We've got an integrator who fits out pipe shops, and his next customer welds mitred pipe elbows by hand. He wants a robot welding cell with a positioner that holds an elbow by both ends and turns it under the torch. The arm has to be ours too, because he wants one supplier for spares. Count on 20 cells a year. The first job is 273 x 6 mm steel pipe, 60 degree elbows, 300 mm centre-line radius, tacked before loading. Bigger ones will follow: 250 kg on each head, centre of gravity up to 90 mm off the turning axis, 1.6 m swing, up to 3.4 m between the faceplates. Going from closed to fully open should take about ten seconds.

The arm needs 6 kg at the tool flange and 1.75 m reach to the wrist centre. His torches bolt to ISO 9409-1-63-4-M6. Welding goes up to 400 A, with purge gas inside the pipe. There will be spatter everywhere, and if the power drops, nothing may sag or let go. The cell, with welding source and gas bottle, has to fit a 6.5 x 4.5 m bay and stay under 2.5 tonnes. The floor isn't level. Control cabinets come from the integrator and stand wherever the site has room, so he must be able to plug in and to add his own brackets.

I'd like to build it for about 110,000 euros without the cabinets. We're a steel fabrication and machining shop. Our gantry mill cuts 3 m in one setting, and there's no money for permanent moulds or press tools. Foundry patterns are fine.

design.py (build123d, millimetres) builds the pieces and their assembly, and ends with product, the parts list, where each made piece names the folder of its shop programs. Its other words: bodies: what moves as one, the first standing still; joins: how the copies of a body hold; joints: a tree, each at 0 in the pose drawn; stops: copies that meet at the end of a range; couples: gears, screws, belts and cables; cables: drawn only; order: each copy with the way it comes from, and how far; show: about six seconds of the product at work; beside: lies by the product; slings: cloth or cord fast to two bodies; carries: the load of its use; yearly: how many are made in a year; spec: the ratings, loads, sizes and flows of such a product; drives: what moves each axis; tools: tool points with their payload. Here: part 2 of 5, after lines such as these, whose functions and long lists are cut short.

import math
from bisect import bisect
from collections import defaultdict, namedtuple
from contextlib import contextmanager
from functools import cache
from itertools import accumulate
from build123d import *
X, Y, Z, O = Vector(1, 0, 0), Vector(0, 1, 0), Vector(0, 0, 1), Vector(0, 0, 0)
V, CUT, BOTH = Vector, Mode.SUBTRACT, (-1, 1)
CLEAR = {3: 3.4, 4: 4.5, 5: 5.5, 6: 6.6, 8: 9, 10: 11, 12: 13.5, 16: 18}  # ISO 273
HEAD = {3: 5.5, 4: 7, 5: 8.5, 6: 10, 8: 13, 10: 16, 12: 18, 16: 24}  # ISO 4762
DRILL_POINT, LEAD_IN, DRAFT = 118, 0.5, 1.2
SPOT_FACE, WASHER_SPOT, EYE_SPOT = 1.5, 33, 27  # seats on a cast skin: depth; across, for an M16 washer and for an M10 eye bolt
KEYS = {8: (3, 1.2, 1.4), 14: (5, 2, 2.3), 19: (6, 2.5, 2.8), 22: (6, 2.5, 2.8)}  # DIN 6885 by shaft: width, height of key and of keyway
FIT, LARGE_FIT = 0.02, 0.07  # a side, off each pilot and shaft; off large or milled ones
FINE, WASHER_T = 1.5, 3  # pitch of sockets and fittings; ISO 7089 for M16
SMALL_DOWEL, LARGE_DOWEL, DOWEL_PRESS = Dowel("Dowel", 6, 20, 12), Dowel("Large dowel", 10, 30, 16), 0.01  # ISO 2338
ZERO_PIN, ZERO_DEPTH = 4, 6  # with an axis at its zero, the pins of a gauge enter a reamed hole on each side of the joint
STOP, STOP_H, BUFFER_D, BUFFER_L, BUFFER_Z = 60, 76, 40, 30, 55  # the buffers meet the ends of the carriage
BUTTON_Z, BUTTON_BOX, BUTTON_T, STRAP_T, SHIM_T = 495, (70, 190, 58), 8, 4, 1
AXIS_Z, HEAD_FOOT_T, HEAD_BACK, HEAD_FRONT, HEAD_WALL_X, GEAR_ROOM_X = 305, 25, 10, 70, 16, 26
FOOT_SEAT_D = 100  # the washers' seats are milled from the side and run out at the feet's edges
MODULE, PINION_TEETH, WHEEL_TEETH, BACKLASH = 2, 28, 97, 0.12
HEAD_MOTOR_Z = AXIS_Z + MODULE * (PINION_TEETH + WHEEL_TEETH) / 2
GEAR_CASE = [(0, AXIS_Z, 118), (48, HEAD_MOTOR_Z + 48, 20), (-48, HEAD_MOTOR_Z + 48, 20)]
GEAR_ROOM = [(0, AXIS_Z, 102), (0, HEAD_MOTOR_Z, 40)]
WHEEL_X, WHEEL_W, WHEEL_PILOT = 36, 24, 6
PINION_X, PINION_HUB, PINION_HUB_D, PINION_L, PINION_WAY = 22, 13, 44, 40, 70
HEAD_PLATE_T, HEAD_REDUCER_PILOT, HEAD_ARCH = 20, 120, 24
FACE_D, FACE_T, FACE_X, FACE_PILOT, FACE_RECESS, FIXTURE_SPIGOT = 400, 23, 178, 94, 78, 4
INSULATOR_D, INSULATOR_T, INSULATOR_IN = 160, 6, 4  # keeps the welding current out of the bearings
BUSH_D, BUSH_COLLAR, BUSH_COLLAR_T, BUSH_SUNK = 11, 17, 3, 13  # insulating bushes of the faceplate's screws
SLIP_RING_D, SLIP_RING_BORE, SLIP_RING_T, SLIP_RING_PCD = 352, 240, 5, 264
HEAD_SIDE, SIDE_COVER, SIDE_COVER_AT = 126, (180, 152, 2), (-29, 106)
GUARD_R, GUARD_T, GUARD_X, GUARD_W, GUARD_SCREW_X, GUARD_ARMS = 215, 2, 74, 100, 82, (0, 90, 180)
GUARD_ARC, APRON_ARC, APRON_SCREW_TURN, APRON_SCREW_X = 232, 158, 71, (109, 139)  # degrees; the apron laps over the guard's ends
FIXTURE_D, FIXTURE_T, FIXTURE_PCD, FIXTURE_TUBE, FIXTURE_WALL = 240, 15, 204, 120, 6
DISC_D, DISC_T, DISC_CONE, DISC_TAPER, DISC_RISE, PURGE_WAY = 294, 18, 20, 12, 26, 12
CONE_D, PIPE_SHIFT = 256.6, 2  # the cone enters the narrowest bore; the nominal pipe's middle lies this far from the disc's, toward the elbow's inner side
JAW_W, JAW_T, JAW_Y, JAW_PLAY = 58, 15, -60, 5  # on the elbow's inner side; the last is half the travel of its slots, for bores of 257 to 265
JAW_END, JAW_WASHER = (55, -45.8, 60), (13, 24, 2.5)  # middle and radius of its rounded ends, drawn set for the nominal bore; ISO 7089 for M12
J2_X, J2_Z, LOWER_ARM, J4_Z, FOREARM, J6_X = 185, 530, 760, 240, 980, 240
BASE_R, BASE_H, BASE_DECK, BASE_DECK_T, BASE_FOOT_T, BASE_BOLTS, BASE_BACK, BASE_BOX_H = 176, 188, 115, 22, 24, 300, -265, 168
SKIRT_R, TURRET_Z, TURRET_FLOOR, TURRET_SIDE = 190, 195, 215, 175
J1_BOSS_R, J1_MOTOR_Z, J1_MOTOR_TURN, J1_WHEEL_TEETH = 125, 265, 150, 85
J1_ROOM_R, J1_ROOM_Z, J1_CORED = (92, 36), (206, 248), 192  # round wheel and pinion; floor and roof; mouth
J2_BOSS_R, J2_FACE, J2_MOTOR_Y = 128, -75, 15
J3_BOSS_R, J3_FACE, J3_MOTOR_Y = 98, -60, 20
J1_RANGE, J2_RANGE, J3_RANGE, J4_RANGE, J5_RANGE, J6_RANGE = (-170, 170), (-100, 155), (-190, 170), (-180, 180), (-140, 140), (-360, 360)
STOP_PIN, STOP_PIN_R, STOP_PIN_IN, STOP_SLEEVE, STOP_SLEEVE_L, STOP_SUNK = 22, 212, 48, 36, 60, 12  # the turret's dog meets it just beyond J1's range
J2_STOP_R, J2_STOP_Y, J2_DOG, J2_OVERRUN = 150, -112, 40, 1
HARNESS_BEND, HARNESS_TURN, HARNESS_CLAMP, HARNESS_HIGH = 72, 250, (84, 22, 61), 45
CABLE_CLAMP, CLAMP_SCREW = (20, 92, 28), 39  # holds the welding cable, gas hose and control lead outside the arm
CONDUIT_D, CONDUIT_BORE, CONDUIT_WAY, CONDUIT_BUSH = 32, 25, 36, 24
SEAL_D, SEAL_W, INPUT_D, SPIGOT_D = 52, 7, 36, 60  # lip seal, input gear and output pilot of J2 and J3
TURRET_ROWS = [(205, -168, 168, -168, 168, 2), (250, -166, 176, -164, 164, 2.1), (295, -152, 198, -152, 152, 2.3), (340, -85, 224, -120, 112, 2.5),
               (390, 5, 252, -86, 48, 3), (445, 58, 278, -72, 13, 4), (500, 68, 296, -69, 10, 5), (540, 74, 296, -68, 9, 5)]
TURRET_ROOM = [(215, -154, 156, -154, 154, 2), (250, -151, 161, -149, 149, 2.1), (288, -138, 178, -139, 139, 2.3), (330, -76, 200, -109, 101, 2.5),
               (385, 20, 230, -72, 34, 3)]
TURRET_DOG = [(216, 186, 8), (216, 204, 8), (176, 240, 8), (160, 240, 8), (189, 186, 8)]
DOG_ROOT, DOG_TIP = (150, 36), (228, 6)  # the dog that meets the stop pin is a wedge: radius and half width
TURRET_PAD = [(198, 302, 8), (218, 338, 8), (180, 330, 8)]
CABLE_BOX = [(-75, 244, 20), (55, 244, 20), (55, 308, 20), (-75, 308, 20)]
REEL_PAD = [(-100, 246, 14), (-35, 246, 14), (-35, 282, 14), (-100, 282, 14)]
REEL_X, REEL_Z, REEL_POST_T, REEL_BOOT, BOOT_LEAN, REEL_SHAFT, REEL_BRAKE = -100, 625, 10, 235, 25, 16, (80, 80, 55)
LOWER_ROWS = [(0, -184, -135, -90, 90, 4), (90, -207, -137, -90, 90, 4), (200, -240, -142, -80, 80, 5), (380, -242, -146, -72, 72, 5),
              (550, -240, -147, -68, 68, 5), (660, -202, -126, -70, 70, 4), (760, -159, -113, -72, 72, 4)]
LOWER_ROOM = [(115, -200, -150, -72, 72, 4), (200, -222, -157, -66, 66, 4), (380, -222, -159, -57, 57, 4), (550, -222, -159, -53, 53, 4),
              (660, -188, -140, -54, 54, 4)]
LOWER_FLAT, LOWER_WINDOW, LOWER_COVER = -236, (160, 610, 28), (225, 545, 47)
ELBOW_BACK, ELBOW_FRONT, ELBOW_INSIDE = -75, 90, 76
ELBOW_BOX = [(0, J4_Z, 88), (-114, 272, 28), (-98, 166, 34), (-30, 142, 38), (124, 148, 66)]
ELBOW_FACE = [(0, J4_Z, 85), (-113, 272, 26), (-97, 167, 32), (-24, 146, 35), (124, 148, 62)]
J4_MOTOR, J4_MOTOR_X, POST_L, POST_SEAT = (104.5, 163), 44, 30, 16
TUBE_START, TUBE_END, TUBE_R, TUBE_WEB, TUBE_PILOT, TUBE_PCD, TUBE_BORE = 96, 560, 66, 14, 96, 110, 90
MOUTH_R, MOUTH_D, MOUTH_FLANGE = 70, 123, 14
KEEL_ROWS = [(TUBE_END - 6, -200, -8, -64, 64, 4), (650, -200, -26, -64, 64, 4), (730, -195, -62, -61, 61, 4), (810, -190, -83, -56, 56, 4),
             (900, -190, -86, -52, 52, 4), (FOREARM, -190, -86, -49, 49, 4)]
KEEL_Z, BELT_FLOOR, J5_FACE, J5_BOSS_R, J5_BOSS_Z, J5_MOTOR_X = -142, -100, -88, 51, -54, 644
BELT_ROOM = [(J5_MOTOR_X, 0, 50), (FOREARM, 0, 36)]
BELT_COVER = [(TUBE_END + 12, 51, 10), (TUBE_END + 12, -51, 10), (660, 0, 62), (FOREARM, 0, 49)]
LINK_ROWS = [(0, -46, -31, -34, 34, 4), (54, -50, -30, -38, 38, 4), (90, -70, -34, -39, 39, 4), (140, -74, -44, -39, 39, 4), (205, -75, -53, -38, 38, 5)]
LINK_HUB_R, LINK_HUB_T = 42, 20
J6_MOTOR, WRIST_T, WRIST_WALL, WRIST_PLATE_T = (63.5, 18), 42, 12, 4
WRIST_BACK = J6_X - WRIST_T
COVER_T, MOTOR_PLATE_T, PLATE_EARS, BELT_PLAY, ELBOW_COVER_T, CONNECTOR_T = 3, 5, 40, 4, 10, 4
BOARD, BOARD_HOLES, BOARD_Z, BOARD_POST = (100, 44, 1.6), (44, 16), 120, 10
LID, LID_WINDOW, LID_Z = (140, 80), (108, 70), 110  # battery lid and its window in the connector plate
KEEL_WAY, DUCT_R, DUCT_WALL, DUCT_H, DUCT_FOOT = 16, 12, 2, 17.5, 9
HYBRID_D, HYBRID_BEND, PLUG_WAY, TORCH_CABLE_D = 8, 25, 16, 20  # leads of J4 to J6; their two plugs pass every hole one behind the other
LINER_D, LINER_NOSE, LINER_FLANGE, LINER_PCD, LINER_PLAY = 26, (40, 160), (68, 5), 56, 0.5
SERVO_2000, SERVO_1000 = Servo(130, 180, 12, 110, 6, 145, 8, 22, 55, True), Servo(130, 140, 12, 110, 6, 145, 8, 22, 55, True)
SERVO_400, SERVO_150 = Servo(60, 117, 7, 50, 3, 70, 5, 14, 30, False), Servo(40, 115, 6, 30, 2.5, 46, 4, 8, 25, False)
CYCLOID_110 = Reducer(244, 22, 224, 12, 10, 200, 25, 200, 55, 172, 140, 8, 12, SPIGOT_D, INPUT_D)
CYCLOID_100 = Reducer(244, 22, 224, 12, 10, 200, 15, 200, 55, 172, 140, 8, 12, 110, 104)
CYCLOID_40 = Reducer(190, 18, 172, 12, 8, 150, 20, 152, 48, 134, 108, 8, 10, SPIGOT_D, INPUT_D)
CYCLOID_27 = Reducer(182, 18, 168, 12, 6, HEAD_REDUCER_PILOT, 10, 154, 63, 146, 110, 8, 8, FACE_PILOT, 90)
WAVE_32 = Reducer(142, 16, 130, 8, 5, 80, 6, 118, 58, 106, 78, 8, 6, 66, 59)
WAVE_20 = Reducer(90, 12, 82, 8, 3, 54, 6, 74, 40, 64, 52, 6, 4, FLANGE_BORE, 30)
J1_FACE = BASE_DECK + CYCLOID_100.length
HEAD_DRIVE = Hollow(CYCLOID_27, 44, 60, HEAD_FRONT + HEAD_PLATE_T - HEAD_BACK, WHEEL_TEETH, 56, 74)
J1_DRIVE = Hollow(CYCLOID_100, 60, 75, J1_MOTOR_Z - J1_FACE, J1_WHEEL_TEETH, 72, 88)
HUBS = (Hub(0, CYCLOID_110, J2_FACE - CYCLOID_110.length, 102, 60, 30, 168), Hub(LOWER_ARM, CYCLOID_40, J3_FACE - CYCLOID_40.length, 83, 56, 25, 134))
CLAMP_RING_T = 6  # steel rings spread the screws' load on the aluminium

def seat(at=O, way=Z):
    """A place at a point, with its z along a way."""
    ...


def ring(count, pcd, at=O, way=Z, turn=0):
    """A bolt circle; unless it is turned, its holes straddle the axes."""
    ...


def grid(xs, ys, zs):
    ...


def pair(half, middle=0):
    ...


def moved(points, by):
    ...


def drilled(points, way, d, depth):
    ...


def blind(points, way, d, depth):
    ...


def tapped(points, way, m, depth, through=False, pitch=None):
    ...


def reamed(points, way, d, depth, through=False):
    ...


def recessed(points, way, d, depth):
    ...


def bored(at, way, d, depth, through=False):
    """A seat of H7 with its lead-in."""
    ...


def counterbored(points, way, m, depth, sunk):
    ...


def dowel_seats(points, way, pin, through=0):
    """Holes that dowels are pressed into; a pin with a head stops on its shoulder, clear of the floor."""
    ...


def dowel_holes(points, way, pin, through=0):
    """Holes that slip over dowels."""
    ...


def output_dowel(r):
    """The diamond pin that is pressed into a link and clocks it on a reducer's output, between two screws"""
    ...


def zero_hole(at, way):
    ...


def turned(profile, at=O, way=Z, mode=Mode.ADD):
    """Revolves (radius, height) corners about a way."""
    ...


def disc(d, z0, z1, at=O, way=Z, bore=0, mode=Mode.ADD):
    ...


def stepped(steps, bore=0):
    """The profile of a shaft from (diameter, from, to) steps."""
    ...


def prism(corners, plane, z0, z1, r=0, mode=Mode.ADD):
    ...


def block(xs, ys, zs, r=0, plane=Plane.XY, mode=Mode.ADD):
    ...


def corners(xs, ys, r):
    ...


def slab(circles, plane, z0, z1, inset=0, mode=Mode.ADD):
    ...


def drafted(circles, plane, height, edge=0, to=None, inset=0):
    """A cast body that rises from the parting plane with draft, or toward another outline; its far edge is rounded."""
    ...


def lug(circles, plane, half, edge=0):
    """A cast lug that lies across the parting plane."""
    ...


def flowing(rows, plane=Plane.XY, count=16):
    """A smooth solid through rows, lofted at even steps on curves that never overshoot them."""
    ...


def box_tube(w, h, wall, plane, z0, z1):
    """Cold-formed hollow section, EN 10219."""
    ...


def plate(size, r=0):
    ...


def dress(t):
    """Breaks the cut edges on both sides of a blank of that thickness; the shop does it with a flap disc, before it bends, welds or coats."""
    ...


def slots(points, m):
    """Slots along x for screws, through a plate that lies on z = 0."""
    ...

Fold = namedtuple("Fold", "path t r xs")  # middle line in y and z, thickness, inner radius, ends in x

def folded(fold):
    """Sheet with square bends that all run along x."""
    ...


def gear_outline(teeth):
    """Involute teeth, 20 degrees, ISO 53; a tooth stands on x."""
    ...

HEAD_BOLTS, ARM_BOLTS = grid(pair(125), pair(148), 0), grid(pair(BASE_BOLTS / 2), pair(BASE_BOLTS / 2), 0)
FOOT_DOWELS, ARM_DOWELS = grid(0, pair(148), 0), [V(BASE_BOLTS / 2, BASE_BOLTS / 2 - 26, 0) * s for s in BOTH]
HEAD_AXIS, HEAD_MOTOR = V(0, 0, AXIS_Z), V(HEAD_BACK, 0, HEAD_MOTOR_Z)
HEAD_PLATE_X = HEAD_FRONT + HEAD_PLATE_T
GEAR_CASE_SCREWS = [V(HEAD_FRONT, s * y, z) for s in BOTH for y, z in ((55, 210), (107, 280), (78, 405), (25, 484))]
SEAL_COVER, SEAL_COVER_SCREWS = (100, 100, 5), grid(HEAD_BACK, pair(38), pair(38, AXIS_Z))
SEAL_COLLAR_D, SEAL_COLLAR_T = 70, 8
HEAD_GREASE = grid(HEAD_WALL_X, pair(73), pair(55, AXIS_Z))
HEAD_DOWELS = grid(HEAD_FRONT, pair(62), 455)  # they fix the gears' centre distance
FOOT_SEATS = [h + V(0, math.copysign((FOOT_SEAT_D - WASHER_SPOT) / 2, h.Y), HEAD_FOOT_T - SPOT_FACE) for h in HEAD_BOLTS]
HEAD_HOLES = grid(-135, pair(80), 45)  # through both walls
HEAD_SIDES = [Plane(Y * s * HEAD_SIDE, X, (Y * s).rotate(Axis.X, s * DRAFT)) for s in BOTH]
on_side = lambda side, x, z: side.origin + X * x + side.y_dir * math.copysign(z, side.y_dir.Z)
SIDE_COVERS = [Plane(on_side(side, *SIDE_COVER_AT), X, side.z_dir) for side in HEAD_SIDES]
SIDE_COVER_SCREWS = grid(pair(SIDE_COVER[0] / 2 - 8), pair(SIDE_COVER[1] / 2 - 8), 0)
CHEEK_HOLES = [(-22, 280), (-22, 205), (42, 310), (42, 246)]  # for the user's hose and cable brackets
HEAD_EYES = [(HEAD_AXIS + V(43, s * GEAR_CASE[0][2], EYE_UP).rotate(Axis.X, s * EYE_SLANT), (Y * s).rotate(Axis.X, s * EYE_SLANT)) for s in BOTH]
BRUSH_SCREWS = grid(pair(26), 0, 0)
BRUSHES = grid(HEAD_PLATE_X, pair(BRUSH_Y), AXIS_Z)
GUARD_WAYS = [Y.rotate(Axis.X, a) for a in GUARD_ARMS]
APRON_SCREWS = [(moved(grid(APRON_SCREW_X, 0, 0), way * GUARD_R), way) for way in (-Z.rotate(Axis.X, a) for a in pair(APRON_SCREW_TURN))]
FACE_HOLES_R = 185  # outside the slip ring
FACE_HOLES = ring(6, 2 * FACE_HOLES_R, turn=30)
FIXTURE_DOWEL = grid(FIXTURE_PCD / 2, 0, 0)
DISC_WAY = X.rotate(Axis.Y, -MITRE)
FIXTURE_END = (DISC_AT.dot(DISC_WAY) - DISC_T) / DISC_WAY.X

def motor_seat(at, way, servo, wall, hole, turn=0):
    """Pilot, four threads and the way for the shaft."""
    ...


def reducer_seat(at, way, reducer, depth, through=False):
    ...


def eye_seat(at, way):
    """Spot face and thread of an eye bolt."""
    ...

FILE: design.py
@cache
def head_skin():
    with BuildPart() as p:
        add(drafted(corners((-135, 135), pair(HEAD_SIDE), 14), Plane.XY, 345))
        prism([(-140, 0), (125, 0), (124, 25), (68, 85), (62, 345), (HEAD_WALL_X, 345), (-140, 198)], Plane.XZ, -130, 130, mode=Mode.INTERSECT)
        block(pair(105), (205, 400), (-150, HEAD_WALL_X), 8, Plane.YZ, CUT)  # trough between the cheeks
        block((69, 130), pair(105), (0, 100), mode=CUT)
        for s in BOTH:
            add(drafted(corners((-148, 160), pair(32, s * 137), 12), Plane.XY, HEAD_FOOT_T, 3))
        slab(GEAR_CASE, Plane.YZ, HEAD_WALL_X, HEAD_FRONT)
        block(pair(66), pair(66, HEAD_MOTOR_Z), (HEAD_BACK, HEAD_WALL_X), 19, Plane.YZ)
        block(pair(52), pair(52, AXIS_Z), (HEAD_BACK, HEAD_WALL_X), 10, Plane.YZ)
    return p.part


@cache
def head_room():
    with BuildPart() as p:
        block((-120, 52), pair(107), (0, 188), 12)
        block((-140, 75), pair(100), (0, HEAD_ARCH))
        slab(GEAR_ROOM, Plane.YZ, GEAR_ROOM_X, HEAD_FRONT)
        for cover in SIDE_COVERS:
            block((-65, 40), pair(50), (-22, 0.5), 15, cover)  # hand holes
    return p.part


def make_head_housing():
    with BuildPart() as p:
        add(head_skin())
        add(head_room(), mode=CUT)
        wall = GEAR_ROOM_X - HEAD_BACK
        motor_seat(HEAD_MOTOR, -X, SERVO_1000, wall, PINION_WAY)
        bored(HEAD_AXIS + X * HEAD_BACK, -X, HEAD_DRIVE.seal, wall, through=True)
        tapped(SEAL_COVER_SCREWS, -X, 5, 10)
        tapped(HEAD_GREASE, -X, 8, GEAR_ROOM_X - HEAD_WALL_X, through=True)
        tapped(GEAR_CASE_SCREWS, X, 8, 18)
        dowel_seats(HEAD_DOWELS, X, SMALL_DOWEL)
        drilled(HEAD_HOLES, -X, CLEAR[8], 16)
        drilled([V(HEAD_FRONT, h.Y, h.Z) for h in HEAD_HOLES], X, CLEAR[8], 19)
        drilled(HEAD_BOLTS, -Z, CLEAR[16], HEAD_FOOT_T)
        for at in FOOT_SEATS:
            disc(FOOT_SEAT_D, 0, SPOT_FACE, at, mode=CUT)
        dowel_holes(FOOT_DOWELS, -Z, LARGE_DOWEL, HEAD_FOOT_T)
        for side, cover, (eye, way) in zip(HEAD_SIDES, SIDE_COVERS, HEAD_EYES):
            tapped([cover.from_local_coords(h) for h in SIDE_COVER_SCREWS], side.z_dir, 5, 11)
            tapped([on_side(side, *h) for h in CHEEK_HOLES], side.z_dir, 8, 8)
            eye_seat(eye, way)
    return p.part


def make_reducer_plate():
    """Closes the gear case; its arms carry the brushes and the guard."""
    with BuildPart() as p:
        reach = GUARD_R - GUARD_T
        block((HEAD_FRONT, HEAD_PLATE_X), pair(GUARD_R), pair(22, AXIS_Z))
        block((HEAD_FRONT, HEAD_PLATE_X), pair(14), (AXIS_Z, AXIS_Z + GUARD_R))
        slab(GEAR_CASE, Plane.YZ, HEAD_FRONT, HEAD_PLATE_X)
        disc(2 * reach - 0.2, 0, HEAD_PLATE_X, HEAD_AXIS, X, mode=Mode.INTERSECT)
        dress(HEAD_PLATE_T)
        reducer_seat(HEAD_AXIS + X * HEAD_PLATE_X, X, CYCLOID_27, HEAD_PLATE_T, through=True)
        drilled(moved(GEAR_CASE_SCREWS, X * HEAD_PLATE_T), X, CLEAR[8], HEAD_PLATE_T)
        dowel_holes(HEAD_DOWELS, -X, SMALL_DOWEL)
        zero_hole(HEAD_AXIS + V(HEAD_PLATE_X, 0, FACE_HOLES_R), X)
        drilled([b + Y * h.X for b in BRUSHES for h in BRUSH_SCREWS], X, CLEAR[6], HEAD_PLATE_T)
        for way in GUARD_WAYS:
            tapped([HEAD_AXIS + X * GUARD_SCREW_X + way * reach], way, 5, 14)
    return p.part


def make_seal_cover():
    with BuildPart() as p:
        w, h, t = SEAL_COVER
        block(pair(w / 2), pair(h / 2, AXIS_Z), (HEAD_BACK - t, HEAD_BACK), 8, Plane.YZ)
        drilled([HEAD_AXIS + X * HEAD_BACK], X, HEAD_DRIVE.tube + 6, t)
        drilled(SEAL_COVER_SCREWS, X, CLEAR[5], t)
    return p.part


def make_seal_collar():
    """Keeps the purge hose off the end of the turning centre tube."""
    with BuildPart() as p:
        disc(SEAL_COLLAR_D, 0, SEAL_COLLAR_T, bore=HEAD_DRIVE.tube + 6)
    return p.part


def make_head_side_cover():
    with BuildPart() as p:
        plate(SIDE_COVER, 5)
        dress(SIDE_COVER[2])
        drilled(SIDE_COVER_SCREWS, -Z, CLEAR[5], SIDE_COVER[2])
    return p.part


def key(shaft, z0, z1):
    """Parallel key, DIN 6885, on x: h9, in a hub's keyway of D10."""
    width, height, _ = KEYS[shaft]
    block((0, shaft / 2 + height), pair(width / 2 - FIT), (z0, z1))


def keyway(shaft, z0, z1):
    width, _, height = KEYS[shaft]
    block((0, shaft / 2 + height), pair(width / 2), (z0, z1), mode=CUT)


def make_head_pinion():
    with BuildPart() as p:
        extrude(Plane.XY.offset(PINION_HUB) * gear_outline(PINION_TEETH), PINION_L - PINION_HUB, dir=Z)
        disc(PINION_HUB_D, 0, PINION_HUB)
        turned([(0, 0), (SERVO_1000.shaft / 2 + LEAD_IN, 0), (SERVO_1000.shaft / 2, LEAD_IN), (SERVO_1000.shaft / 2, PINION_L), (0, PINION_L)], mode=CUT)
        keyway(SERVO_1000.shaft, 0, PINION_L)
        tapped([V(0, PINION_HUB_D / 2, PINION_HUB / 2)], Y, 5, 12, through=True)
    return p.part


def gear_wheel(gearing):
    with BuildPart() as p:
        r = gearing.bore / 2
        extrude(gear_outline(gearing.teeth), WHEEL_W, dir=Z)
        turned([(0, 0), (r, 0), (r, WHEEL_W - LEAD_IN), (r + LEAD_IN, WHEEL_W), (0, WHEEL_W)], mode=CUT)
        drilled(ring(6, gearing.pcd, Z * WHEEL_W), Z, CLEAR[6], WHEEL_W)
    return p.part


def wheel_seat(gearing):
    """The face of a hollow reducer's input that its wheel is screwed to."""
    return WHEEL_X + WHEEL_W - HEAD_BACK - gearing.back


def make_head_wheel():
    return gear_wheel(HEAD_DRIVE)


def make_faceplate():
    with BuildPart() as p:
        disc(FACE_D, -FACE_T, 0, bore=HEAD_DRIVE.tube)
        dress(FACE_T)
        bored(O, Z, FACE_RECESS, FIXTURE_SPIGOT + 1)
        bored(-Z * FACE_T, -Z, INSULATOR_D, INSULATOR_IN)
        drilled(ring(8, CYCLOID_27.out_pcd), Z, BUSH_D, FACE_T - INSULATOR_IN)
        recessed(ring(8, CYCLOID_27.out_pcd), Z, BUSH_COLLAR + 1, BUSH_SUNK)
        tapped(ring(6, FIXTURE_PCD), Z, 12, FACE_T, through=True)
        tapped(FACE_HOLES, Z, 8, FACE_T, through=True)
        tapped(ring(12, SLIP_RING_PCD, -Z * FACE_T), -Z, 5, 13)
        dowel_seats(FIXTURE_DOWEL, Z, LARGE_DOWEL)
        reamed([Y * FACE_HOLES_R], Z, ZERO_PIN, FACE_T, through=True)
    return p.part


def make_insulating_ring():
    """Centres the faceplate on the reducer without metal between them"""
    with BuildPart() as p:
        r, hole = INSULATOR_D / 2 - LARGE_FIT, FACE_PILOT / 2
        turned([(hole + LEAD_IN, 0), (r, 0), (r, INSULATOR_T), (hole, INSULATOR_T), (hole, LEAD_IN)])
        drilled(ring(8, CYCLOID_27.out_pcd), -Z, CLEAR[8], INSULATOR_T)
    return p.part


def make_slip_ring():
    """The brushes' track, on the back of the faceplate"""
    with BuildPart() as p:
        disc(SLIP_RING_D, 0, SLIP_RING_T, bore=SLIP_RING_BORE)
        drilled(ring(12, SLIP_RING_PCD), -Z, CLEAR[5], SLIP_RING_T)
    return p.part


def guard_band(r, middle, arc):
    """A rolled strip with that outer radius, which reaches half its arc to each side of a way."""
    start = middle.rotate(Axis.X, -arc / 2)
    with BuildSketch(Plane(O, X, X.cross(start))) as section:
        with Locations((GUARD_X, r)):
            Rectangle(GUARD_W, GUARD_T, align=(Align.MIN, Align.MAX))
    revolve(section.sketch, Axis.X, arc)
    dress(GUARD_T)


def make_guard():
    with BuildPart() as p:
        guard_band(GUARD_R, Z, GUARD_ARC)
        for way in GUARD_WAYS:
            drilled([X * GUARD_SCREW_X + way * GUARD_R], way, CLEAR[5], 2 * GUARD_T)
        for points, way in APRON_SCREWS:
            tapped(points, way, 4, 2 * GUARD_T, through=True)
    return p.part


def make_guard_apron():
    with BuildPart() as p:
        guard_band(GUARD_R + GUARD_T, -Z, APRON_ARC)
        for points, way in APRON_SCREWS:
            drilled(moved(points, way * GUARD_T), way, CLEAR[4], 2 * GUARD_T)
    return p.part


def make_fixture_flange():
    with BuildPart() as p:
        disc(FIXTURE_D, 0, FIXTURE_T)
        dress(FIXTURE_T)
        disc(FACE_RECESS - 2 * LARGE_FIT, -FIXTURE_SPIGOT, 0)
        dowel_holes(FIXTURE_DOWEL, -Z, LARGE_DOWEL, FIXTURE_T)
        tapped([-Z * FIXTURE_SPIGOT], -Z, 12, FIXTURE_T + FIXTURE_SPIGOT, through=True, pitch=FINE)  # the purge gas's inlet on one head, its vent on the other
        drilled(ring(6, FIXTURE_PCD, Z * FIXTURE_T), Z, CLEAR[12], FIXTURE_T)
    return p.part


def make_fixture_tube():
    with BuildPart() as p:
        box_tube(FIXTURE_TUBE, FIXTURE_TUBE, FIXTURE_WALL, Plane.YZ, FIXTURE_T, FIXTURE_END + FIXTURE_TUBE)
        split(bisect_by=Plane(X * FIXTURE_END, z_dir=DISC_WAY), keep=Keep.BOTTOM)
    return p.part


DISC_PROFILE = [(CONE_D / 2 - DISC_TAPER, DISC_CONE), (CONE_D / 2, 0), (DISC_D / 2 - 1, 0), (DISC_D / 2, -1), (DISC_D / 2, 1 - DISC_T), (DISC_D / 2 - 1, -DISC_T)]
JAW_SCREWS = grid(pair(72), JAW_Y, DISC_CONE)  # their heads clear the pipe's wall even if one head turns alone


def make_fixture_disc():
    """Its cone leads the pipe on when the carriages close, and carries it while the elbow's back is up: that flank lies along the slide.
    Its hole lets the purge gas through"""
    with BuildPart() as p:
        turned([(PURGE_WAY / 2, DISC_CONE), *DISC_PROFILE, (PURGE_WAY / 2, -DISC_T)])
        tapped(JAW_SCREWS, Z, 12, 18)
    return p.part


def make_fixture_jaw():
    """Its square ends lie in the pipe's bore and carry the pipe while the elbow's back is down, where the cone is a steep ramp. They lean only by the mitre,
    so the rated work pushes each carriage out with 1.4 kN at most, about half of what its drive or its brake holds. Its slots let it be set to the measured bore"""
    with BuildPart() as p:
        x, middle, r = JAW_END
        block(pair(CONE_D / 2), pair(JAW_W / 2, JAW_Y), (DISC_CONE, DISC_CONE + JAW_T))
        slab([(-x, middle, r), (x, middle, r)], Plane.XY, 0, DISC_CONE + JAW_T, mode=Mode.INTERSECT)
        for at in JAW_SCREWS:
            slab([(at.X, y, CLEAR[12] / 2) for y in pair(JAW_PLAY, JAW_Y)], Plane.XY, DISC_CONE, DISC_CONE + JAW_T, mode=CUT)
    return p.part


# ---------------------------------------------------------------- arm: base and turret
J2_AT, J2_MOTOR = V(J2_X, J2_FACE, J2_Z), V(J2_X, J2_MOTOR_Y, J2_Z)
JACKING_HOLES = grid(pair(BASE_BOLTS / 2 - 24), pair(BASE_BOLTS / 2), 0)
CONNECTOR_SCREWS = grid(BASE_BACK, pair(86), (20, 150))
SOCKETS, SOCKET_SCREWS = grid(BASE_BACK - CONNECTOR_T, pair(40), 48), grid(pair(28), pair(16), 0)
BOARD_SCREWS = grid(pair(BOARD_HOLES[0]), pair(BOARD_HOLES[1]), 0)
LID_X = BASE_BACK - CONNECTOR_T
LID_SCREWS = grid(LID_X, pair(LID[0] / 2 - 8), pair(LID[1] / 2 - 8, LID_Z))
BOARD_POSTS = [V(LID_X, h.X, BOARD_Z + h.Y) for h in BOARD_SCREWS]
BATTERY_AT, BATTERY_SCREWS = V(LID_X, 0, 87), grid(pair(40), 0, 0)
CABLE_BOX_SCREWS = [V(x + math.copysign(7, x), -TURRET_SIDE, z + math.copysign(7, z - 270)) for x, z, _ in CABLE_BOX]
REEL_PAD_SCREWS = [V(x, TURRET_SIDE, z) for x, z, _ in REEL_PAD]
REEL_AT, REEL_SCREWS = V(REEL_X, TURRET_SIDE + REEL_POST_T, REEL_Z), grid(pair(24), 0, 0)
TURRET_OUTLET = V(25, -150, 330)
BOOT_AT, BOOT_WAY, J2_EYE_WAY = Z * 90, -Y.rotate(Axis.Z, -BOOT_LEAN), -X.rotate(Axis.Y, 15)
REEL_EYE, J2_EYE = V(-265, TURRET_SIDE, 465), V(J2_X, 0, J2_Z) + J2_EYE_WAY * J2_BOSS_R  # they guide the wire conduit
UNDER_DECK, STOP_PIN_AT = Z * (BASE_DECK - BASE_DECK_T), V(-STOP_PIN_R, 0, BASE_BOX_H - STOP_SUNK)
BASE_DRAINS, TURRET_DRAINS = ring(4, 290, Z * BASE_DECK), ring(3, 280, Z * TURRET_Z, turn=30)
J1_GREASE = ring(2, 110, Z * J1_MOTOR_Z, turn=120)  # inlet and vent of the gear room
# New grease is pumped in above the J1 wheel and drives the old down through the reducer and out through the deck.
# The reducer's face on the deck and the drain plug are set in sealant
GREASE_WAY, J1_SUMP, J1_DRAIN = 10, V(0, CYCLOID_100.out_pcd / 2, BASE_DECK), V(0, BASE_R, BASE_DECK - BASE_DECK_T / 2)
J1_MOTOR = V(MODULE * (PINION_TEETH + J1_WHEEL_TEETH) / 2, 0, J1_MOTOR_Z).rotate(Axis.Z, J1_MOTOR_TURN)
J1_CORNERS = [(h.X, h.Y) for h in ring(4, 156, J1_MOTOR, turn=J1_MOTOR_TURN + 180)]
J1_PAD = [*((*h, 12) for h in J1_CORNERS[:3]), (-172, 0, 14), (*J1_CORNERS[3], 12)]
J1_WELL = [(20, 10, 58), *((*h, 22) for h in J1_CORNERS[:3]), (-60, -56, 26), (6, -79, 20), (54, -56, 24)]
J1_ROOM = [(0, 0, J1_ROOM_R[0]), (J1_MOTOR.X, J1_MOTOR.Y, J1_ROOM_R[1])]
BASE_CLAMP = seat(UNDER_DECK - X * 105, -Z) * Rot(0, 0, -90)
TURRET_CLAMP = Rot(0, 0, HARNESS_TURN - 90) * Pos(0, HARNESS_BEND, J1_MOTOR_Z)
HARNESS_SCREWS = grid(pair(33), 0, 0)
PAD_WAY = V(TURRET_PAD[1][1] - TURRET_PAD[0][1], 0, TURRET_PAD[0][0] - TURRET_PAD[1][0]).normalized()
PAD_HOLES = moved(grid((TURRET_PAD[0][0] + TURRET_PAD[1][0]) / 2, pair(20), (TURRET_PAD[0][1] + TURRET_PAD[1][1]) / 2), PAD_WAY * TURRET_PAD[0][2])
J2_GREASE = grid(pair(80, J2_X), J2_MOTOR_Y, J2_Z)


@cache
def base_skin():
    with BuildPart() as p:
        turned([(0, 0), (BASE_R, 0), (BASE_R - 4, BASE_H - 3), (BASE_R - 7, BASE_H), (0, BASE_H)])
        for bolt in ARM_BOLTS:
            add(drafted([(bolt.X, bolt.Y, 27), (0.65 * bolt.X, 0.65 * bolt.Y, 55)], Plane.XY, BASE_FOOT_T, 4))
        add(drafted(corners((BASE_BACK - 30, -100), pair(100), 16), Plane.XY, BASE_BOX_H, 10))  # connector box
        split(bisect_by=Plane.YZ.offset(BASE_BACK))
    return p.part


@cache
def base_room():
    with BuildPart() as p:
        inner, roof = BASE_R - 16, UNDER_DECK.Z
        block(pair(78), (22, 150), (BASE_BACK, -BASE_R), 12, Plane.YZ)
        block((-STOP_PIN_R - 24, -inner), pair(24), (96, 150), 8, mode=CUT)  # boss of the stop pin
        block(pair(78), (22, 80), (BASE_BACK, -135), 12, Plane.YZ)  # harness way
        turned([(0, 0), (inner + 2, 0), (inner, roof - 8), (inner - 8, roof), (0, roof)])
        disc(2 * inner, BASE_DECK, BASE_H)
    return p.part


def make_arm_base():
    with BuildPart() as p:
        add(base_skin())
        add(base_room(), mode=CUT)
        deck, r = Z * BASE_DECK, CYCLOID_100
        bored(deck, Z, r.spigot, BASE_DECK_T, through=True)
        drilled(ring(r.out_count, r.out_pcd, deck), Z, CLEAR[r.out_screw], BASE_DECK_T)
        dowel_seats([deck + X * r.out_pcd / 2], Z, output_dowel(r))
        drilled(BASE_DRAINS, Z, CLEAR[8], BASE_DECK_T)
        blind([J1_SUMP], Z, GREASE_WAY, BASE_DECK_T / 2)
        blind([J1_DRAIN], Y, GREASE_WAY, J1_DRAIN.Y - J1_SUMP.Y)
        tapped([J1_DRAIN], Y, 12, 20)
        tapped([(BASE_CLAMP * Pos(h)).position for h in HARNESS_SCREWS], -Z, 6, 11)
        recessed([STOP_PIN_AT + Z * STOP_SUNK], Z, STOP_SLEEVE + 4, STOP_SUNK)
        reamed([STOP_PIN_AT + Z * STOP_SUNK], Z, STOP_PIN, STOP_SUNK + STOP_PIN_IN)
        zero_hole(V(0, 3 - BASE_R, BASE_H - 10), -Y)
        dowel_holes(ARM_DOWELS, -Z, LARGE_DOWEL)
        drilled(ARM_BOLTS, -Z, CLEAR[16], BASE_FOOT_T)
        recessed(moved(ARM_BOLTS, Z * BASE_FOOT_T), Z, WASHER_SPOT, SPOT_FACE)
        tapped(JACKING_HOLES, -Z, 8, BASE_FOOT_T, through=True)
        tapped(CONNECTOR_SCREWS, -X, 5, 12)
    return p.part


def make_stop_pin():
    """Tough and unhardened: in a runaway it bends at about 30 kN, takes up the arm's 900 J, and is replaced"""
    with BuildPart() as p:
        r, low, high = STOP_PIN / 2 - FIT, -STOP_PIN_IN, STOP_SLEEVE_L
        turned([(0, low), (r - LEAD_IN, low), (r, low + LEAD_IN), (r, high - LEAD_IN), (r - LEAD_IN, high), (0, high)])
    return p.part


def make_connector_plate():
    with BuildPart() as p:
        block(pair(95), (8, 160), (BASE_BACK - CONNECTOR_T, BASE_BACK), 8, Plane.YZ)
        dress(CONNECTOR_T)
        for at in SOCKETS:
            block(pair(21, at.Y), pair(14, at.Z), (at.X, BASE_BACK), 3, Plane.YZ, CUT)
        tapped([at + V(0, h.X, h.Y) for at in SOCKETS for h in SOCKET_SCREWS], -X, 4, CONNECTOR_T, through=True)
        block(pair(LID_WINDOW[0] / 2), pair(LID_WINDOW[1] / 2, LID_Z), (LID_X, BASE_BACK), 4, Plane.YZ, CUT)
        tapped(LID_SCREWS, -X, 4, CONNECTOR_T, through=True)
        drilled(CONNECTOR_SCREWS, X, CLEAR[5], CONNECTOR_T)
    return p.part


def make_battery_lid():
    """Comes away with pack and board on the back-up pair's loop, so that the pack is changed with the power on and the harness untouched"""
    with BuildPart() as p:
        block(pair(LID[0] / 2), pair(LID[1] / 2, LID_Z), (LID_X - CONNECTOR_T, LID_X), 8, Plane.YZ)
        dress(CONNECTOR_T)
        tapped(BOARD_POSTS, X, 3, CONNECTOR_T, through=True)
        drilled(LID_SCREWS + [BATTERY_AT + Y * h.X for h in BATTERY_SCREWS], X, CLEAR[4], CONNECTOR_T)
    return p.part


def make_battery_board():
    with BuildPart() as p:
        plate(BOARD)
        drilled(moved(BOARD_SCREWS, Z * BOARD[2]), Z, 3.2, BOARD[2])
    return p.part


def boss(r, y0, y1, at):
    """A joint's drum about y, with draft from y = 0 and broken edges."""
    slope = math.tan(math.radians(DRAFT))
    turned([(0, y0), (r - 3 + y0 * slope, y0), (r + y0 * slope, y0 + 3), (r, 0), (r - y1 * slope, y1 - 5), (r - 5 - y1 * slope, y1), (0, y1)], at, Y)


def shoulder_stop():
    """The rib under the J2 reducer that the lower arm's buffers meet just beyond either end of the range"""
    edge, circles = 8, []
    for s, end in zip(BOTH, J2_RANGE):
        arm = Pos(J2_X, 0, J2_Z) * Rot(0, end + s * J2_OVERRUN - 90, 0)
        side = [(arm * Pos(x, 0, -s * (J2_DOG / 2 + BUFFER_L + edge))).position for x in (J2_STOP_R + 20, J2_STOP_R - 50)[::s]]
        circles += [(at.X, at.Z, edge) for at in side]
    return drafted(circles, Plane.XZ, BUFFER_D / 2 - J2_STOP_Y, 3)


@cache
def turret_skin():
    with BuildPart() as p:
        lug(TURRET_DOG, Plane.XZ, DOG_ROOT[1] + 4)
        prism([(x, s * y) for s in BOTH for x, y in (DOG_ROOT, DOG_TIP)[::-s]], Plane.XY, J1_FACE, J1_MOTOR_Z, mode=Mode.INTERSECT)
        add(flowing(TURRET_ROWS, Plane.ZX))
        turned([(0, J1_FACE), (J1_BOSS_R, J1_FACE), (J1_BOSS_R, TURRET_Z), (SKIRT_R, TURRET_Z), (SKIRT_R, 212), (SKIRT_R - 5, 218), (150, 230), (0, 230)])
        slab(J1_PAD, Plane.XY, TURRET_FLOOR - 5, J1_MOTOR_Z)
        lug(TURRET_PAD, Plane.XZ, 35, 3)
        boss(J2_BOSS_R, J2_FACE, J2_MOTOR_Y, V(J2_X, 0, J2_Z))
        add(shoulder_stop())
        turned([(0, 0), (J2_BOSS_R - 1, 0), (J2_BOSS_R + 1, 70), (0, 70)], J2_AT, -Y, CUT)  # room for the reducer
        add(drafted(CABLE_BOX, Plane.XZ.offset(20), TURRET_SIDE - 20, inset=-3))
        add(drafted(REEL_PAD, Plane.XZ.offset(-20), 20 - TURRET_SIDE, inset=-3))
    return p.part


@cache
def turret_room():
    with BuildPart() as p:
        slab(J1_WELL, Plane.XY, J1_MOTOR_Z, 462)  # well of the J1 motor and the harness
        add(shoulder_stop(), mode=CUT)
        add(flowing(TURRET_ROOM, Plane.ZX))
        slab(J1_ROOM, Plane.XY, TURRET_Z, J1_MOTOR_Z, -12, CUT)  # gear case
        slab(J1_PAD, Plane.XY, TURRET_Z, J1_MOTOR_Z, mode=CUT)
        slab(J1_ROOM, Plane.XY, *J1_ROOM_Z)
        disc(J1_CORED, J1_FACE, J1_ROOM_Z[0])
        block((-68, 50), (238, 298), (100, TURRET_SIDE), 14, Plane.XZ)
        disc(170, J2_FACE, J2_MOTOR_Y - 24, V(J2_X, 0, J2_Z), Y)  # grease room
    return p.part


def make_turret():
    with BuildPart() as p:
        add(turret_skin())
        add(turret_room(), mode=CUT)
        roof, seal = J1_MOTOR_Z - J1_ROOM_Z[1], SEAL_W + 1
        reducer_seat(Z * J1_FACE, -Z, CYCLOID_100, CYCLOID_100.pilot_h + 2)
        bored(Z * J1_ROOM_Z[1], -Z, J1_DRIVE.seal, seal)
        bored(Z * (J1_ROOM_Z[1] + seal), -Z, J1_DRIVE.tube + 6, roof - seal, through=True)
        motor_seat(J1_MOTOR, Z, SERVO_1000, roof, PINION_WAY, J1_MOTOR_TURN)
        reducer_seat(J2_AT, -Y, CYCLOID_110, CYCLOID_110.pilot_h + 2)
        motor_seat(J2_MOTOR, Y, SERVO_2000, 24, SEAL_D)
        tapped(J2_GREASE, Y, 8, 24, through=True)
        tapped(J1_GREASE, Z, 8, roof, through=True)
        tapped([(TURRET_CLAMP * Pos(h)).position for h in HARNESS_SCREWS], Z, 6, 11)
        drilled(TURRET_DRAINS, -Z, CLEAR[6], TURRET_FLOOR - TURRET_Z)
        tapped(PAD_HOLES, PAD_WAY, 8, 12)
        tapped([J2_EYE], J2_EYE_WAY, 10, 20)
        for way in (X.rotate(Axis.Y, a) for a in pair(12)):  # for the user's cable brackets
            tapped([V(J2_X, J2_FACE / 2, J2_Z) + way * J2_BOSS_R], way, 8, 12)
        zero_hole(V(0, -SKIRT_R, TURRET_Z + 9), -Y)
        zero_hole(J2_AT + V(J2_BOSS_R - 1, 12, 0), X)
        drilled([TURRET_OUTLET], Z, CONDUIT_WAY, 40)
        tapped(CABLE_BOX_SCREWS, -Y, 5, 12)
        tapped(REEL_PAD_SCREWS, Y, 8, 14)
    return p.part


def make_turret_wheel():
    return gear_wheel(J1_DRIVE)


def make_cable_box_cover():
    with BuildPart() as p:
        slab(CABLE_BOX, Plane.XZ, TURRET_SIDE, TURRET_SIDE + COVER_T)
        dress(COVER_T)
        drilled(CABLE_BOX_SCREWS, Y, CLEAR[5], COVER_T)
    return p.part


def make_reel_post():
    with BuildPart() as p:
        slab([*REEL_PAD[:2], (REEL_X, REEL_Z, 45)], Plane.XZ, -REEL_AT.Y, -TURRET_SIDE)
        slab([(REEL_EYE.X, REEL_EYE.Z, 18), (REEL_X, REEL_EYE.Z, 24)], Plane.XZ, -REEL_AT.Y, -TURRET_SIDE)
        dress(REEL_POST_T)
        tapped([REEL_EYE], -Y, 10, REEL_POST_T, through=True)
        drilled([REEL_AT], Y, REEL_SHAFT + 1, REEL_POST_T)
        drilled(moved(REEL_PAD_SCREWS, Y * REEL_POST_T) + moved(REEL_SCREWS, REEL_AT), Y, CLEAR[8], REEL_POST_T)
    return p.part


# ---------------------------------------------------------------- arm: lower arm and elbow
LOWER_CLAMPS = grid((240, 530), LOWER_FLAT, 0)
LOWER_COVER_SCREWS = grid((LOWER_CLAMPS[0].X, 385, LOWER_CLAMPS[1].X), LOWER_FLAT, pair(CLAMP_SCREW))
LOWER_BUFFERS = [(V(J2_STOP_R, J2_STOP_Y, 0) + way * J2_DOG / 2, way) for way in (Z, -Z)]
LOWER_FRONT_HOLES = grid(480, pair(15, -190), -70)
TIE_HOLES = grid((230, 540), -140, pair(16))  # for the harness's ties
J3_AT, J3_MOTOR, J4_AT = Y * J3_FACE, Y * J3_MOTOR_Y, V(ELBOW_FRONT, 0, J4_Z)
J4_SLANT = math.degrees(math.atan2(J4_MOTOR[1] - J4_Z, J4_MOTOR[0]))
J4_MOTOR_AT = seat((J4_MOTOR_X, *J4_MOTOR), X) * Rot(0, 0, J4_SLANT)
PLATE_SLOTS, POST_SLOTS = grid(0, pair(PLATE_EARS), MOTOR_PLATE_T), grid(pair(19), pair(PLATE_EARS), MOTOR_PLATE_T)

J4_POSTS = [(J4_MOTOR_AT * Pos(h.X, h.Y, ELBOW_FRONT - J4_MOTOR_X)).position for h in POST_SLOTS]
ELBOW_SCREWS = [V(ELBOW_BACK, y, z) for y, z in ((0, 320), (-128, 286), (-118, 150), (-36, 113), (120, 90), (177, 172), (110, 243))]
FEEDER_SCREWS = grid(ELBOW_BACK - ELBOW_COVER_T, (-45, 70), (J4_Z - 90, J4_Z + 15))
OUTLET_WAY = Y.rotate(Axis.X, -50)
# All cables cross the lower arm's plane above and ahead of J3. The lower arm could get there only with the forearm inside the turret, and it passes clear
# outside the conduit's elbow and the clamp.
ELBOW_INLET, CLAMP_BRACKET_AT = V(ELBOW_FRONT, -94, 168), seat((ELBOW_FRONT, -98, 258), X) * Rot(0, 0, 90)
CLAMP_BRACKET = Fold([(STRAP_T / 2, 108), (STRAP_T / 2, STRAP_T / 2), (28, STRAP_T / 2)], STRAP_T, STRAP_T, pair(28))
CLAMP_BRACKET_SCREWS, ELBOW_CLAMP = grid(pair(19), 18, 0), seat((0, STRAP_T, 60), Y)
LINER_AT, LINER_WAYS = V(ELBOW_BACK, 0, J4_Z), [(X * (LINER_D + HYBRID_D + 2 * LINER_PLAY) / 2).rotate(Axis.Z, a) for a in pair(25, 190)]
ELBOW_OUTLET = V(-36, *ELBOW_BOX[-1][:2]) + OUTLET_WAY * (ELBOW_BOX[-1][2] + 2)
J3_GREASE, ELBOW_DRAIN = [(way * J3_BOSS_R - Y * 20, way) for way in (X, -Z)], grid(ELBOW_FRONT, -24, 143)


@cache
def lower_arm_skin():
    with BuildPart() as p:
        add(flowing(LOWER_ROWS))
        lug(corners(pair(J2_DOG / 2, J2_STOP_R), (-148, J2_STOP_Y + BUFFER_D / 2 + 1), 8), Plane.XY, J2_DOG / 2)
        for hub in HUBS:
            turned([(0, 0), (hub.r, 0), (hub.r, hub.t - 10), (hub.r - 3, hub.t - 3), (hub.r - 10, hub.t), (0, hub.t)], V(hub.x, hub.y, 0), -Y)
    return p.part


@cache
def lower_arm_room():
    with BuildPart() as p:
        add(flowing(LOWER_ROOM))
        start, end, half = LOWER_WINDOW
        block((start, end), pair(half), (195, 260), half - 2, Plane.XZ)
        for hub in HUBS:
            disc(hub.recess, hub.floor, 100, V(hub.x, hub.y, 0), -Y)
    return p.part


def make_lower_arm():
    with BuildPart() as p:
        add(lower_arm_skin())
        add(lower_arm_room(), mode=CUT)
        block((100, 660), (LOWER_FLAT - 20, LOWER_FLAT), pair(100), mode=CUT)
        for hub in HUBS:
            at, r = V(hub.x, hub.y, 0), hub.reducer
            bored(at, Y, r.spigot, 5)
            drilled(ring(r.out_count, r.out_pcd, at, Y), Y, CLEAR[r.out_screw], hub.floor)
            dowel_seats([at + X * r.out_pcd / 2], Y, output_dowel(r))
            zero_hole(at - Y * 12 - Z * hub.r, -Z)
        tapped([LOWER_BUFFERS[0][0]], Z, 8, J2_DOG, through=True)
        tapped(LOWER_FRONT_HOLES, -Z, 6, 17, through=True)
        tapped(LOWER_COVER_SCREWS, -Y, 5, 11)
        drilled(TIE_HOLES, Y, CLEAR[6], 24)
    return p.part


def make_lower_arm_cover():
    with BuildPart() as p:
        start, end, half = LOWER_COVER
        block((start, end), pair(half), (-LOWER_FLAT, COVER_T - LOWER_FLAT), 12, Plane.XZ)
        dress(COVER_T)
        drilled(LOWER_COVER_SCREWS, Y, CLEAR[5], COVER_T)
    return p.part


def clamp_ring(hub):
    with BuildPart() as p:
        r, d = hub.reducer, hub.recess - 2
        disc(d, 0, CLAMP_RING_T, bore=2 * r.out_pcd - d - 8)
        drilled(ring(r.out_count, r.out_pcd), -Z, CLEAR[r.out_screw], CLAMP_RING_T)
    return p.part


def make_shoulder_clamp_ring():
    return clamp_ring(HUBS[0])


def make_elbow_clamp_ring():
    return clamp_ring(HUBS[1])


@cache
def elbow_skin():
    with BuildPart() as p:
        add(drafted(ELBOW_BOX, Plane.YZ, ELBOW_FRONT, 10, to=ELBOW_FACE))
        add(drafted(ELBOW_BOX, Plane.YZ, ELBOW_BACK))
        neck = [(-42, 10, 15), (2, 10, 15), (2, 170, 15), (-42, 170, 15)]
        add(drafted(neck, Plane.YZ, 84, 10))
        add(drafted(neck, Plane.YZ, -68, 10))
        boss(J3_BOSS_R, J3_FACE, J3_MOTOR_Y, O)
    return p.part


@cache
def elbow_room():
    with BuildPart() as p:
        add(drafted(ELBOW_BOX, Plane.YZ, ELBOW_INSIDE, 5, to=ELBOW_FACE, inset=9))
        slab(ELBOW_BOX, Plane.YZ, ELBOW_BACK + 18, 0, 9)
        slab(ELBOW_BOX, Plane.YZ, ELBOW_BACK, 0, 16)
        disc(130, J3_FACE, J3_MOTOR_Y - 22, O, Y)  # grease room
    return p.part


def make_elbow_housing():
    with BuildPart() as p:
        add(elbow_skin())
        add(elbow_room(), mode=CUT)
        wall = ELBOW_FRONT - ELBOW_INSIDE
        reducer_seat(J3_AT, -Y, CYCLOID_40, CYCLOID_40.pilot_h + 2)
        motor_seat(J3_MOTOR, Y, SERVO_1000, 22, SEAL_D)
        reducer_seat(J4_AT, X, WAVE_32, wall, through=True)
        drilled(J4_POSTS, X, CLEAR[5], wall)
        recessed(moved(J4_POSTS, -X * wall), -X, POST_SEAT, J4_MOTOR_X + MOTOR_PLATE_T + POST_L - ELBOW_INSIDE)
        zero_hole(J3_AT + V(J3_BOSS_R - 1, 12, 0), X)
        zero_hole(J4_AT + V(-11, 0, ELBOW_FACE[0][2]), Z)
        tapped(ELBOW_SCREWS, -X, 5, 12)
        tapped(ELBOW_DRAIN, X, 8, wall, through=True)
        tapped([ELBOW_INLET], X, CONDUIT_D, wall, through=True, pitch=FINE)
        tapped([(CLAMP_BRACKET_AT * Pos(h)).position for h in CLAMP_BRACKET_SCREWS], X, 6, wall, through=True)
        for at, way in J3_GREASE:
            tapped([at], way, 8, 35, through=True)
        drilled([ELBOW_OUTLET], OUTLET_WAY, 20, 14)
    return p.part


def make_elbow_cover():
    with BuildPart() as p:
        slab(ELBOW_BOX, Plane.YZ, ELBOW_BACK - ELBOW_COVER_T, ELBOW_BACK)
        dress(ELBOW_COVER_T)
        drilled(ELBOW_SCREWS, X, CLEAR[5], ELBOW_COVER_T)
        drilled([LINER_AT], X, LINER_D + 2 * LINER_PLAY, ELBOW_COVER_T)
        tapped(ring(3, LINER_PCD, LINER_AT, X), X, 4, ELBOW_COVER_T, through=True)
        tapped(FEEDER_SCREWS, -X, 6, ELBOW_COVER_T, through=True)
    return p.part


def make_roll_liner():
    """Stands still in the turning sleeve of J4. The torch cable lies in its middle, and the leads of J5 and J6 are pressed into its nose from the side"""
    with BuildPart() as p:
        (start, end), nose = (x - ELBOW_BACK for x in LINER_NOSE), guard_sizes(WAVE_32)[1] - 2 * LINER_PLAY
        marks = [1 - ELBOW_COVER_T, 0, LINER_FLANGE[1], start, end]
        turned(stepped(list(zip((LINER_D, LINER_FLANGE[0], LINER_D, nose), marks, marks[1:])), TORCH_CABLE_D + 4 * LINER_PLAY))
        chamfer(p.edges().group_by(Axis.Z)[-1], 1)
        for at in LINER_WAYS:
            disc(HYBRID_D + LINER_PLAY, start, end, at, mode=CUT)
            with Locations(Plane(at + Z * start, at, Z)):
                Box(HYBRID_D, HYBRID_D - 1, end - start, align=(Align.MIN, Align.CENTER, Align.MIN), mode=CUT)
        drilled(ring(3, LINER_PCD), -Z, CLEAR[4], LINER_FLANGE[1])
    return p.part


def make_clamp_bracket():
    with BuildPart() as p:
        folded(CLAMP_BRACKET)
        drilled(CLAMP_BRACKET_SCREWS, -Z, CLEAR[6], STRAP_T)
        tapped([(ELBOW_CLAMP * Pos(h)).position for h in grid(0, pair(CLAMP_SCREW), 0)], Y, 5, STRAP_T, through=True)
    return p.part


def motor_plate(outline, screw_slots):
    """Carries a belt motor; its slots set the belt's tension"""
    with BuildPart() as p:
        slab(outline + [(-x, -y, r) for x, y, r in outline], Plane.XY, 0, MOTOR_PLATE_T)
        slots(screw_slots, 5)
        bored(O, -Z, SERVO_400.pilot, MOTOR_PLATE_T, through=True)
        tapped(ring(4, SERVO_400.pcd), -Z, 5, MOTOR_PLATE_T, through=True)
    return p.part


PLATE_SIDE = [(SERVO_400.frame / 2 - 5, y, 7) for y in pair(SERVO_400.frame / 2 - 5)]


def make_tension_plate():
    return motor_plate([*PLATE_SIDE, (0, PLATE_EARS - 4, 12)], PLATE_SLOTS)


def make_roll_motor_plate():
    return motor_plate([(PLATE_SIDE[0][0] - 3, y, 10) for y in pair(PLATE_EARS - 3)], POST_SLOTS)


# ---------------------------------------------------------------- arm: forearm and wrist
TUBE_FACE = ELBOW_FRONT + WAVE_32.length
TUBE_OUTSIDE = [(84, TUBE_START), (84, 138), (81, 150), (75, 164), (71, 182), (69, 210), (TUBE_R, 535), (MOUTH_R - 1, 545), (MOUTH_R - 1, TUBE_END)]
TUBE_BELL = [(75, TUBE_START), (75, 122), (63, 134), (63, TUBE_FACE)]
TUBE_ROOM = [(56, TUBE_FACE + TUBE_WEB), (62, TUBE_FACE + TUBE_WEB + 8), (TUBE_R - 7, TUBE_END - 36), (TUBE_BORE / 2, TUBE_END - 22)]
TUBE_DOWEL = grid(TUBE_END, TUBE_PCD / 2 + 2, 0)
J5_AT, J5_MOTOR_AT = V(FOREARM, 0, J5_FACE), seat((J5_MOTOR_X, 0, BELT_FLOOR), -Z)
BELT_COVER_SCREWS = [V(x, s * y, KEEL_Z) for x, y in ((TUBE_END + 22, 46), (740, 52), (870, 46), (FOREARM + 30, 30)) for s in BOTH]
KEEL_INLET, DUCT_SCREWS = V(J5_MOTOR_X + 70, 0, BELT_FLOOR), grid((780, 900), 0, BELT_FLOOR)  # for the J6 motor's lead
LINK_FACE = J5_FACE + WAVE_20.length
LINK_SCREWS, LINK_DOWELS = grid(WRIST_BACK, pair(22), -63), grid(WRIST_BACK, pair(9), -63)
LINK_HOLES, KEEL_HOLES = [V(70, -40, -45), V(160, -40, -61)], grid((900, 940), -53, -120)  # for the user's spatter shield
J6_SLANT = math.degrees(math.atan2(J6_MOTOR[1], J6_MOTOR[0]))
J6_MOTOR_AT = seat((WRIST_BACK - WRIST_PLATE_T, *J6_MOTOR), X) * Rot(0, 0, J6_SLANT)
WRIST_PLATE_SCREWS = [V(WRIST_BACK, y, z) for y, z in ((-36, -21), (-12, 40), (27, -32))]
TWIST_SLOTS = grid(-18, pair(34), WRIST_PLATE_T) + grid(12, pair(28.5), WRIST_PLATE_T)
TWIST_EDGE, LID_GAP = -26, 0.5  # where the motor's plate ends and the lid begins
MOTOR_COVER, MOTOR_COVER_EAR, MOTOR_COVER_SCREWS = (48, 132, 2.5), 5, grid(0, pair(30), 0)
PLUG_ROOM, COVER_INLET = 12, V(20, 0, -MOTOR_COVER[1])  # for two angled plugs
FLANGE_X = J6_X + WAVE_20.length


def make_forearm_tube():
    with BuildPart() as p:
        pilot, hole = TUBE_PILOT / 2 - FIT, WAVE_32.spigot / 2
        nose = [(pilot, TUBE_END), (pilot, TUBE_END + 3.5), (pilot - LEAD_IN, TUBE_END + 4), (TUBE_BORE / 2, TUBE_END + 4)]
        web = [(hole, TUBE_FACE + TUBE_WEB), (hole, TUBE_FACE + LEAD_IN), (hole + LEAD_IN, TUBE_FACE)]
        turned(TUBE_OUTSIDE + nose + TUBE_ROOM[::-1] + web + TUBE_BELL[::-1], way=X)
        drilled(ring(8, WAVE_32.out_pcd, X * TUBE_FACE, X), -X, CLEAR[6], TUBE_WEB)
        dowel_seats([V(TUBE_FACE, WAVE_32.out_pcd / 2, 0)], -X, output_dowel(WAVE_32))
        tapped(ring(6, TUBE_PCD, X * TUBE_END, X), X, 6, 14)
        dowel_seats(TUBE_DOWEL, X, SMALL_DOWEL)
        bell = TUBE_OUTSIDE[0][0]
        zero_hole(V(TUBE_START + 10, 0, bell), Z)
        for way in ring(6, 2, O, X, 30):  # for the user's cable brackets
            tapped([X * 134 + way * bell], way, 6, 10)
    return p.part


@cache
def forearm_head_skin(stock=0):
    with BuildPart() as p:
        disc(2 * MOUTH_R, TUBE_END - 10, 720, way=X)
        prism([(612, 80), (650, 20), (712, -80), (760, -80), (760, 80)], Plane.XZ, -90, 90, mode=CUT)  # slanted mouth
        add(flowing(KEEL_ROWS, Plane.XZ))
        turned([(0, KEEL_Z - 10), (J5_BOSS_R, KEEL_Z - 10), (J5_BOSS_R, J5_BOSS_Z - 2), (J5_BOSS_R - 2, J5_BOSS_Z), (0, J5_BOSS_Z)], X * FOREARM)
        block((TUBE_END - stock, FOREARM + 100), pair(100), (KEEL_Z - stock, 100), mode=Mode.INTERSECT)
    return p.part


@cache
def forearm_head_room(stock=0):
    with BuildPart() as p:
        disc(MOUTH_D, TUBE_END + MOUTH_FLANGE, 770, way=X)
        slab(BELT_ROOM, Plane.XY, KEEL_Z - 10, BELT_FLOOR - stock)
        block(pair(35, J5_MOTOR_X), pair(33), (BELT_FLOOR - 10, -30), 4)
    return p.part


def make_forearm_head():
    with BuildPart() as p:
        add(forearm_head_skin())
        add(forearm_head_room(), mode=CUT)
        bored(X * TUBE_END, -X, TUBE_PILOT, MOUTH_FLANGE, through=True)
        drilled(ring(6, TUBE_PCD, X * TUBE_END, X), -X, CLEAR[6], MOUTH_FLANGE)
        recessed([V(FOREARM, 0, J5_BOSS_Z)], Z, WAVE_20.d + 1, J5_BOSS_Z - J5_FACE)
        bored(J5_AT, Z, WAVE_20.pilot, J5_FACE - BELT_FLOOR, through=True)
        tapped(ring(8, WAVE_20.pcd, J5_AT), Z, 3, 10)
        tapped(grid(J5_MOTOR_X, pair(PLATE_EARS), BELT_FLOOR), -Z, 5, 13)
        tapped(BELT_COVER_SCREWS + DUCT_SCREWS, -Z, 4, 9)
        dowel_holes(TUBE_DOWEL, -X, SMALL_DOWEL)
        zero_hole(V(FOREARM, J5_BOSS_R, J5_FACE - 6), Y)
        drilled([KEEL_INLET], -Z, KEEL_WAY, 42)
        tapped(KEEL_HOLES, -Y, 4, 8)
    return p.part


def make_belt_cover():
    with BuildPart() as p:
        slab([*BELT_COVER[:2], BELT_COVER[2]], Plane.XY, KEEL_Z - COVER_T, KEEL_Z)
        slab(BELT_COVER[2:], Plane.XY, KEEL_Z - COVER_T, KEEL_Z)
        dress(COVER_T)
        drilled(BELT_COVER_SCREWS, Z, CLEAR[4], COVER_T)
    return p.part


def make_lead_duct():
    """Shuts the J6 motor's lead off from the J5 belt, from the keel's hole to the sleeve; the belt cover closes it"""
    with BuildPart() as p:
        ends, roof = [(KEEL_INLET.X, 0, DUCT_R), (FOREARM, 0, DUCT_R)], KEEL_Z + DUCT_H
        slab(ends, Plane.XY, KEEL_Z + 0.5, roof)
        disc(KEEL_WAY + 2 * DUCT_WALL, roof - BELT_FLOOR, 0, KEEL_INLET)
        for at in DUCT_SCREWS:
            disc(HEAD[4] + 2 + 2 * DUCT_WALL, roof - BELT_FLOOR, 0, at)
        slab(ends, Plane.XY, KEEL_Z, roof - DUCT_WALL, DUCT_WALL, CUT)
        deep = BELT_FLOOR - KEEL_Z
        drilled([KEEL_INLET], Z, KEEL_WAY, deep)
        drilled([V(FOREARM, 0, roof)], Z, guard_sizes(WAVE_20)[0][0][0] + 0.8, DUCT_WALL)
        counterbored(moved(DUCT_SCREWS, -Z * deep), -Z, 4, deep, deep - DUCT_FOOT)
    return p.part


@cache
def wrist_link_skin(stock=0):
    with BuildPart() as p:
        add(flowing(LINK_ROWS, Plane.XZ))
        turned([(0, -stock), (LINK_HUB_R, -stock), (LINK_HUB_R, LINK_HUB_T - 3), (LINK_HUB_R - 3 - stock, LINK_HUB_T + stock), (0, LINK_HUB_T + stock)],
               Z * LINK_FACE)
        split(bisect_by=Plane.YZ.offset(WRIST_BACK + stock), keep=Keep.BOTTOM)
    return p.part


def make_wrist_link():
    with BuildPart() as p:
        add(wrist_link_skin())
        disc(2 * J5_BOSS_R + 6, -20, 0, Z * LINK_FACE, mode=CUT)
        bored(Z * LINK_FACE, -Z, WAVE_20.spigot, LINK_HUB_T, through=True)
        counterbored(ring(6, WAVE_20.out_pcd, Z * (LINK_FACE + LINK_HUB_T)), Z, 4, LINK_HUB_T, 7)
        tapped(LINK_SCREWS, X, 6, 16)
        dowel_seats(LINK_DOWELS, X, SMALL_DOWEL)
        dowel_seats([V(WAVE_20.out_pcd / 2, 0, LINK_FACE)], -Z, output_dowel(WAVE_20))
        zero_hole(V(0, LINK_HUB_R, LINK_FACE + 6), Y)
        tapped(LINK_HOLES, -Y, 5, 10)
    return p.part
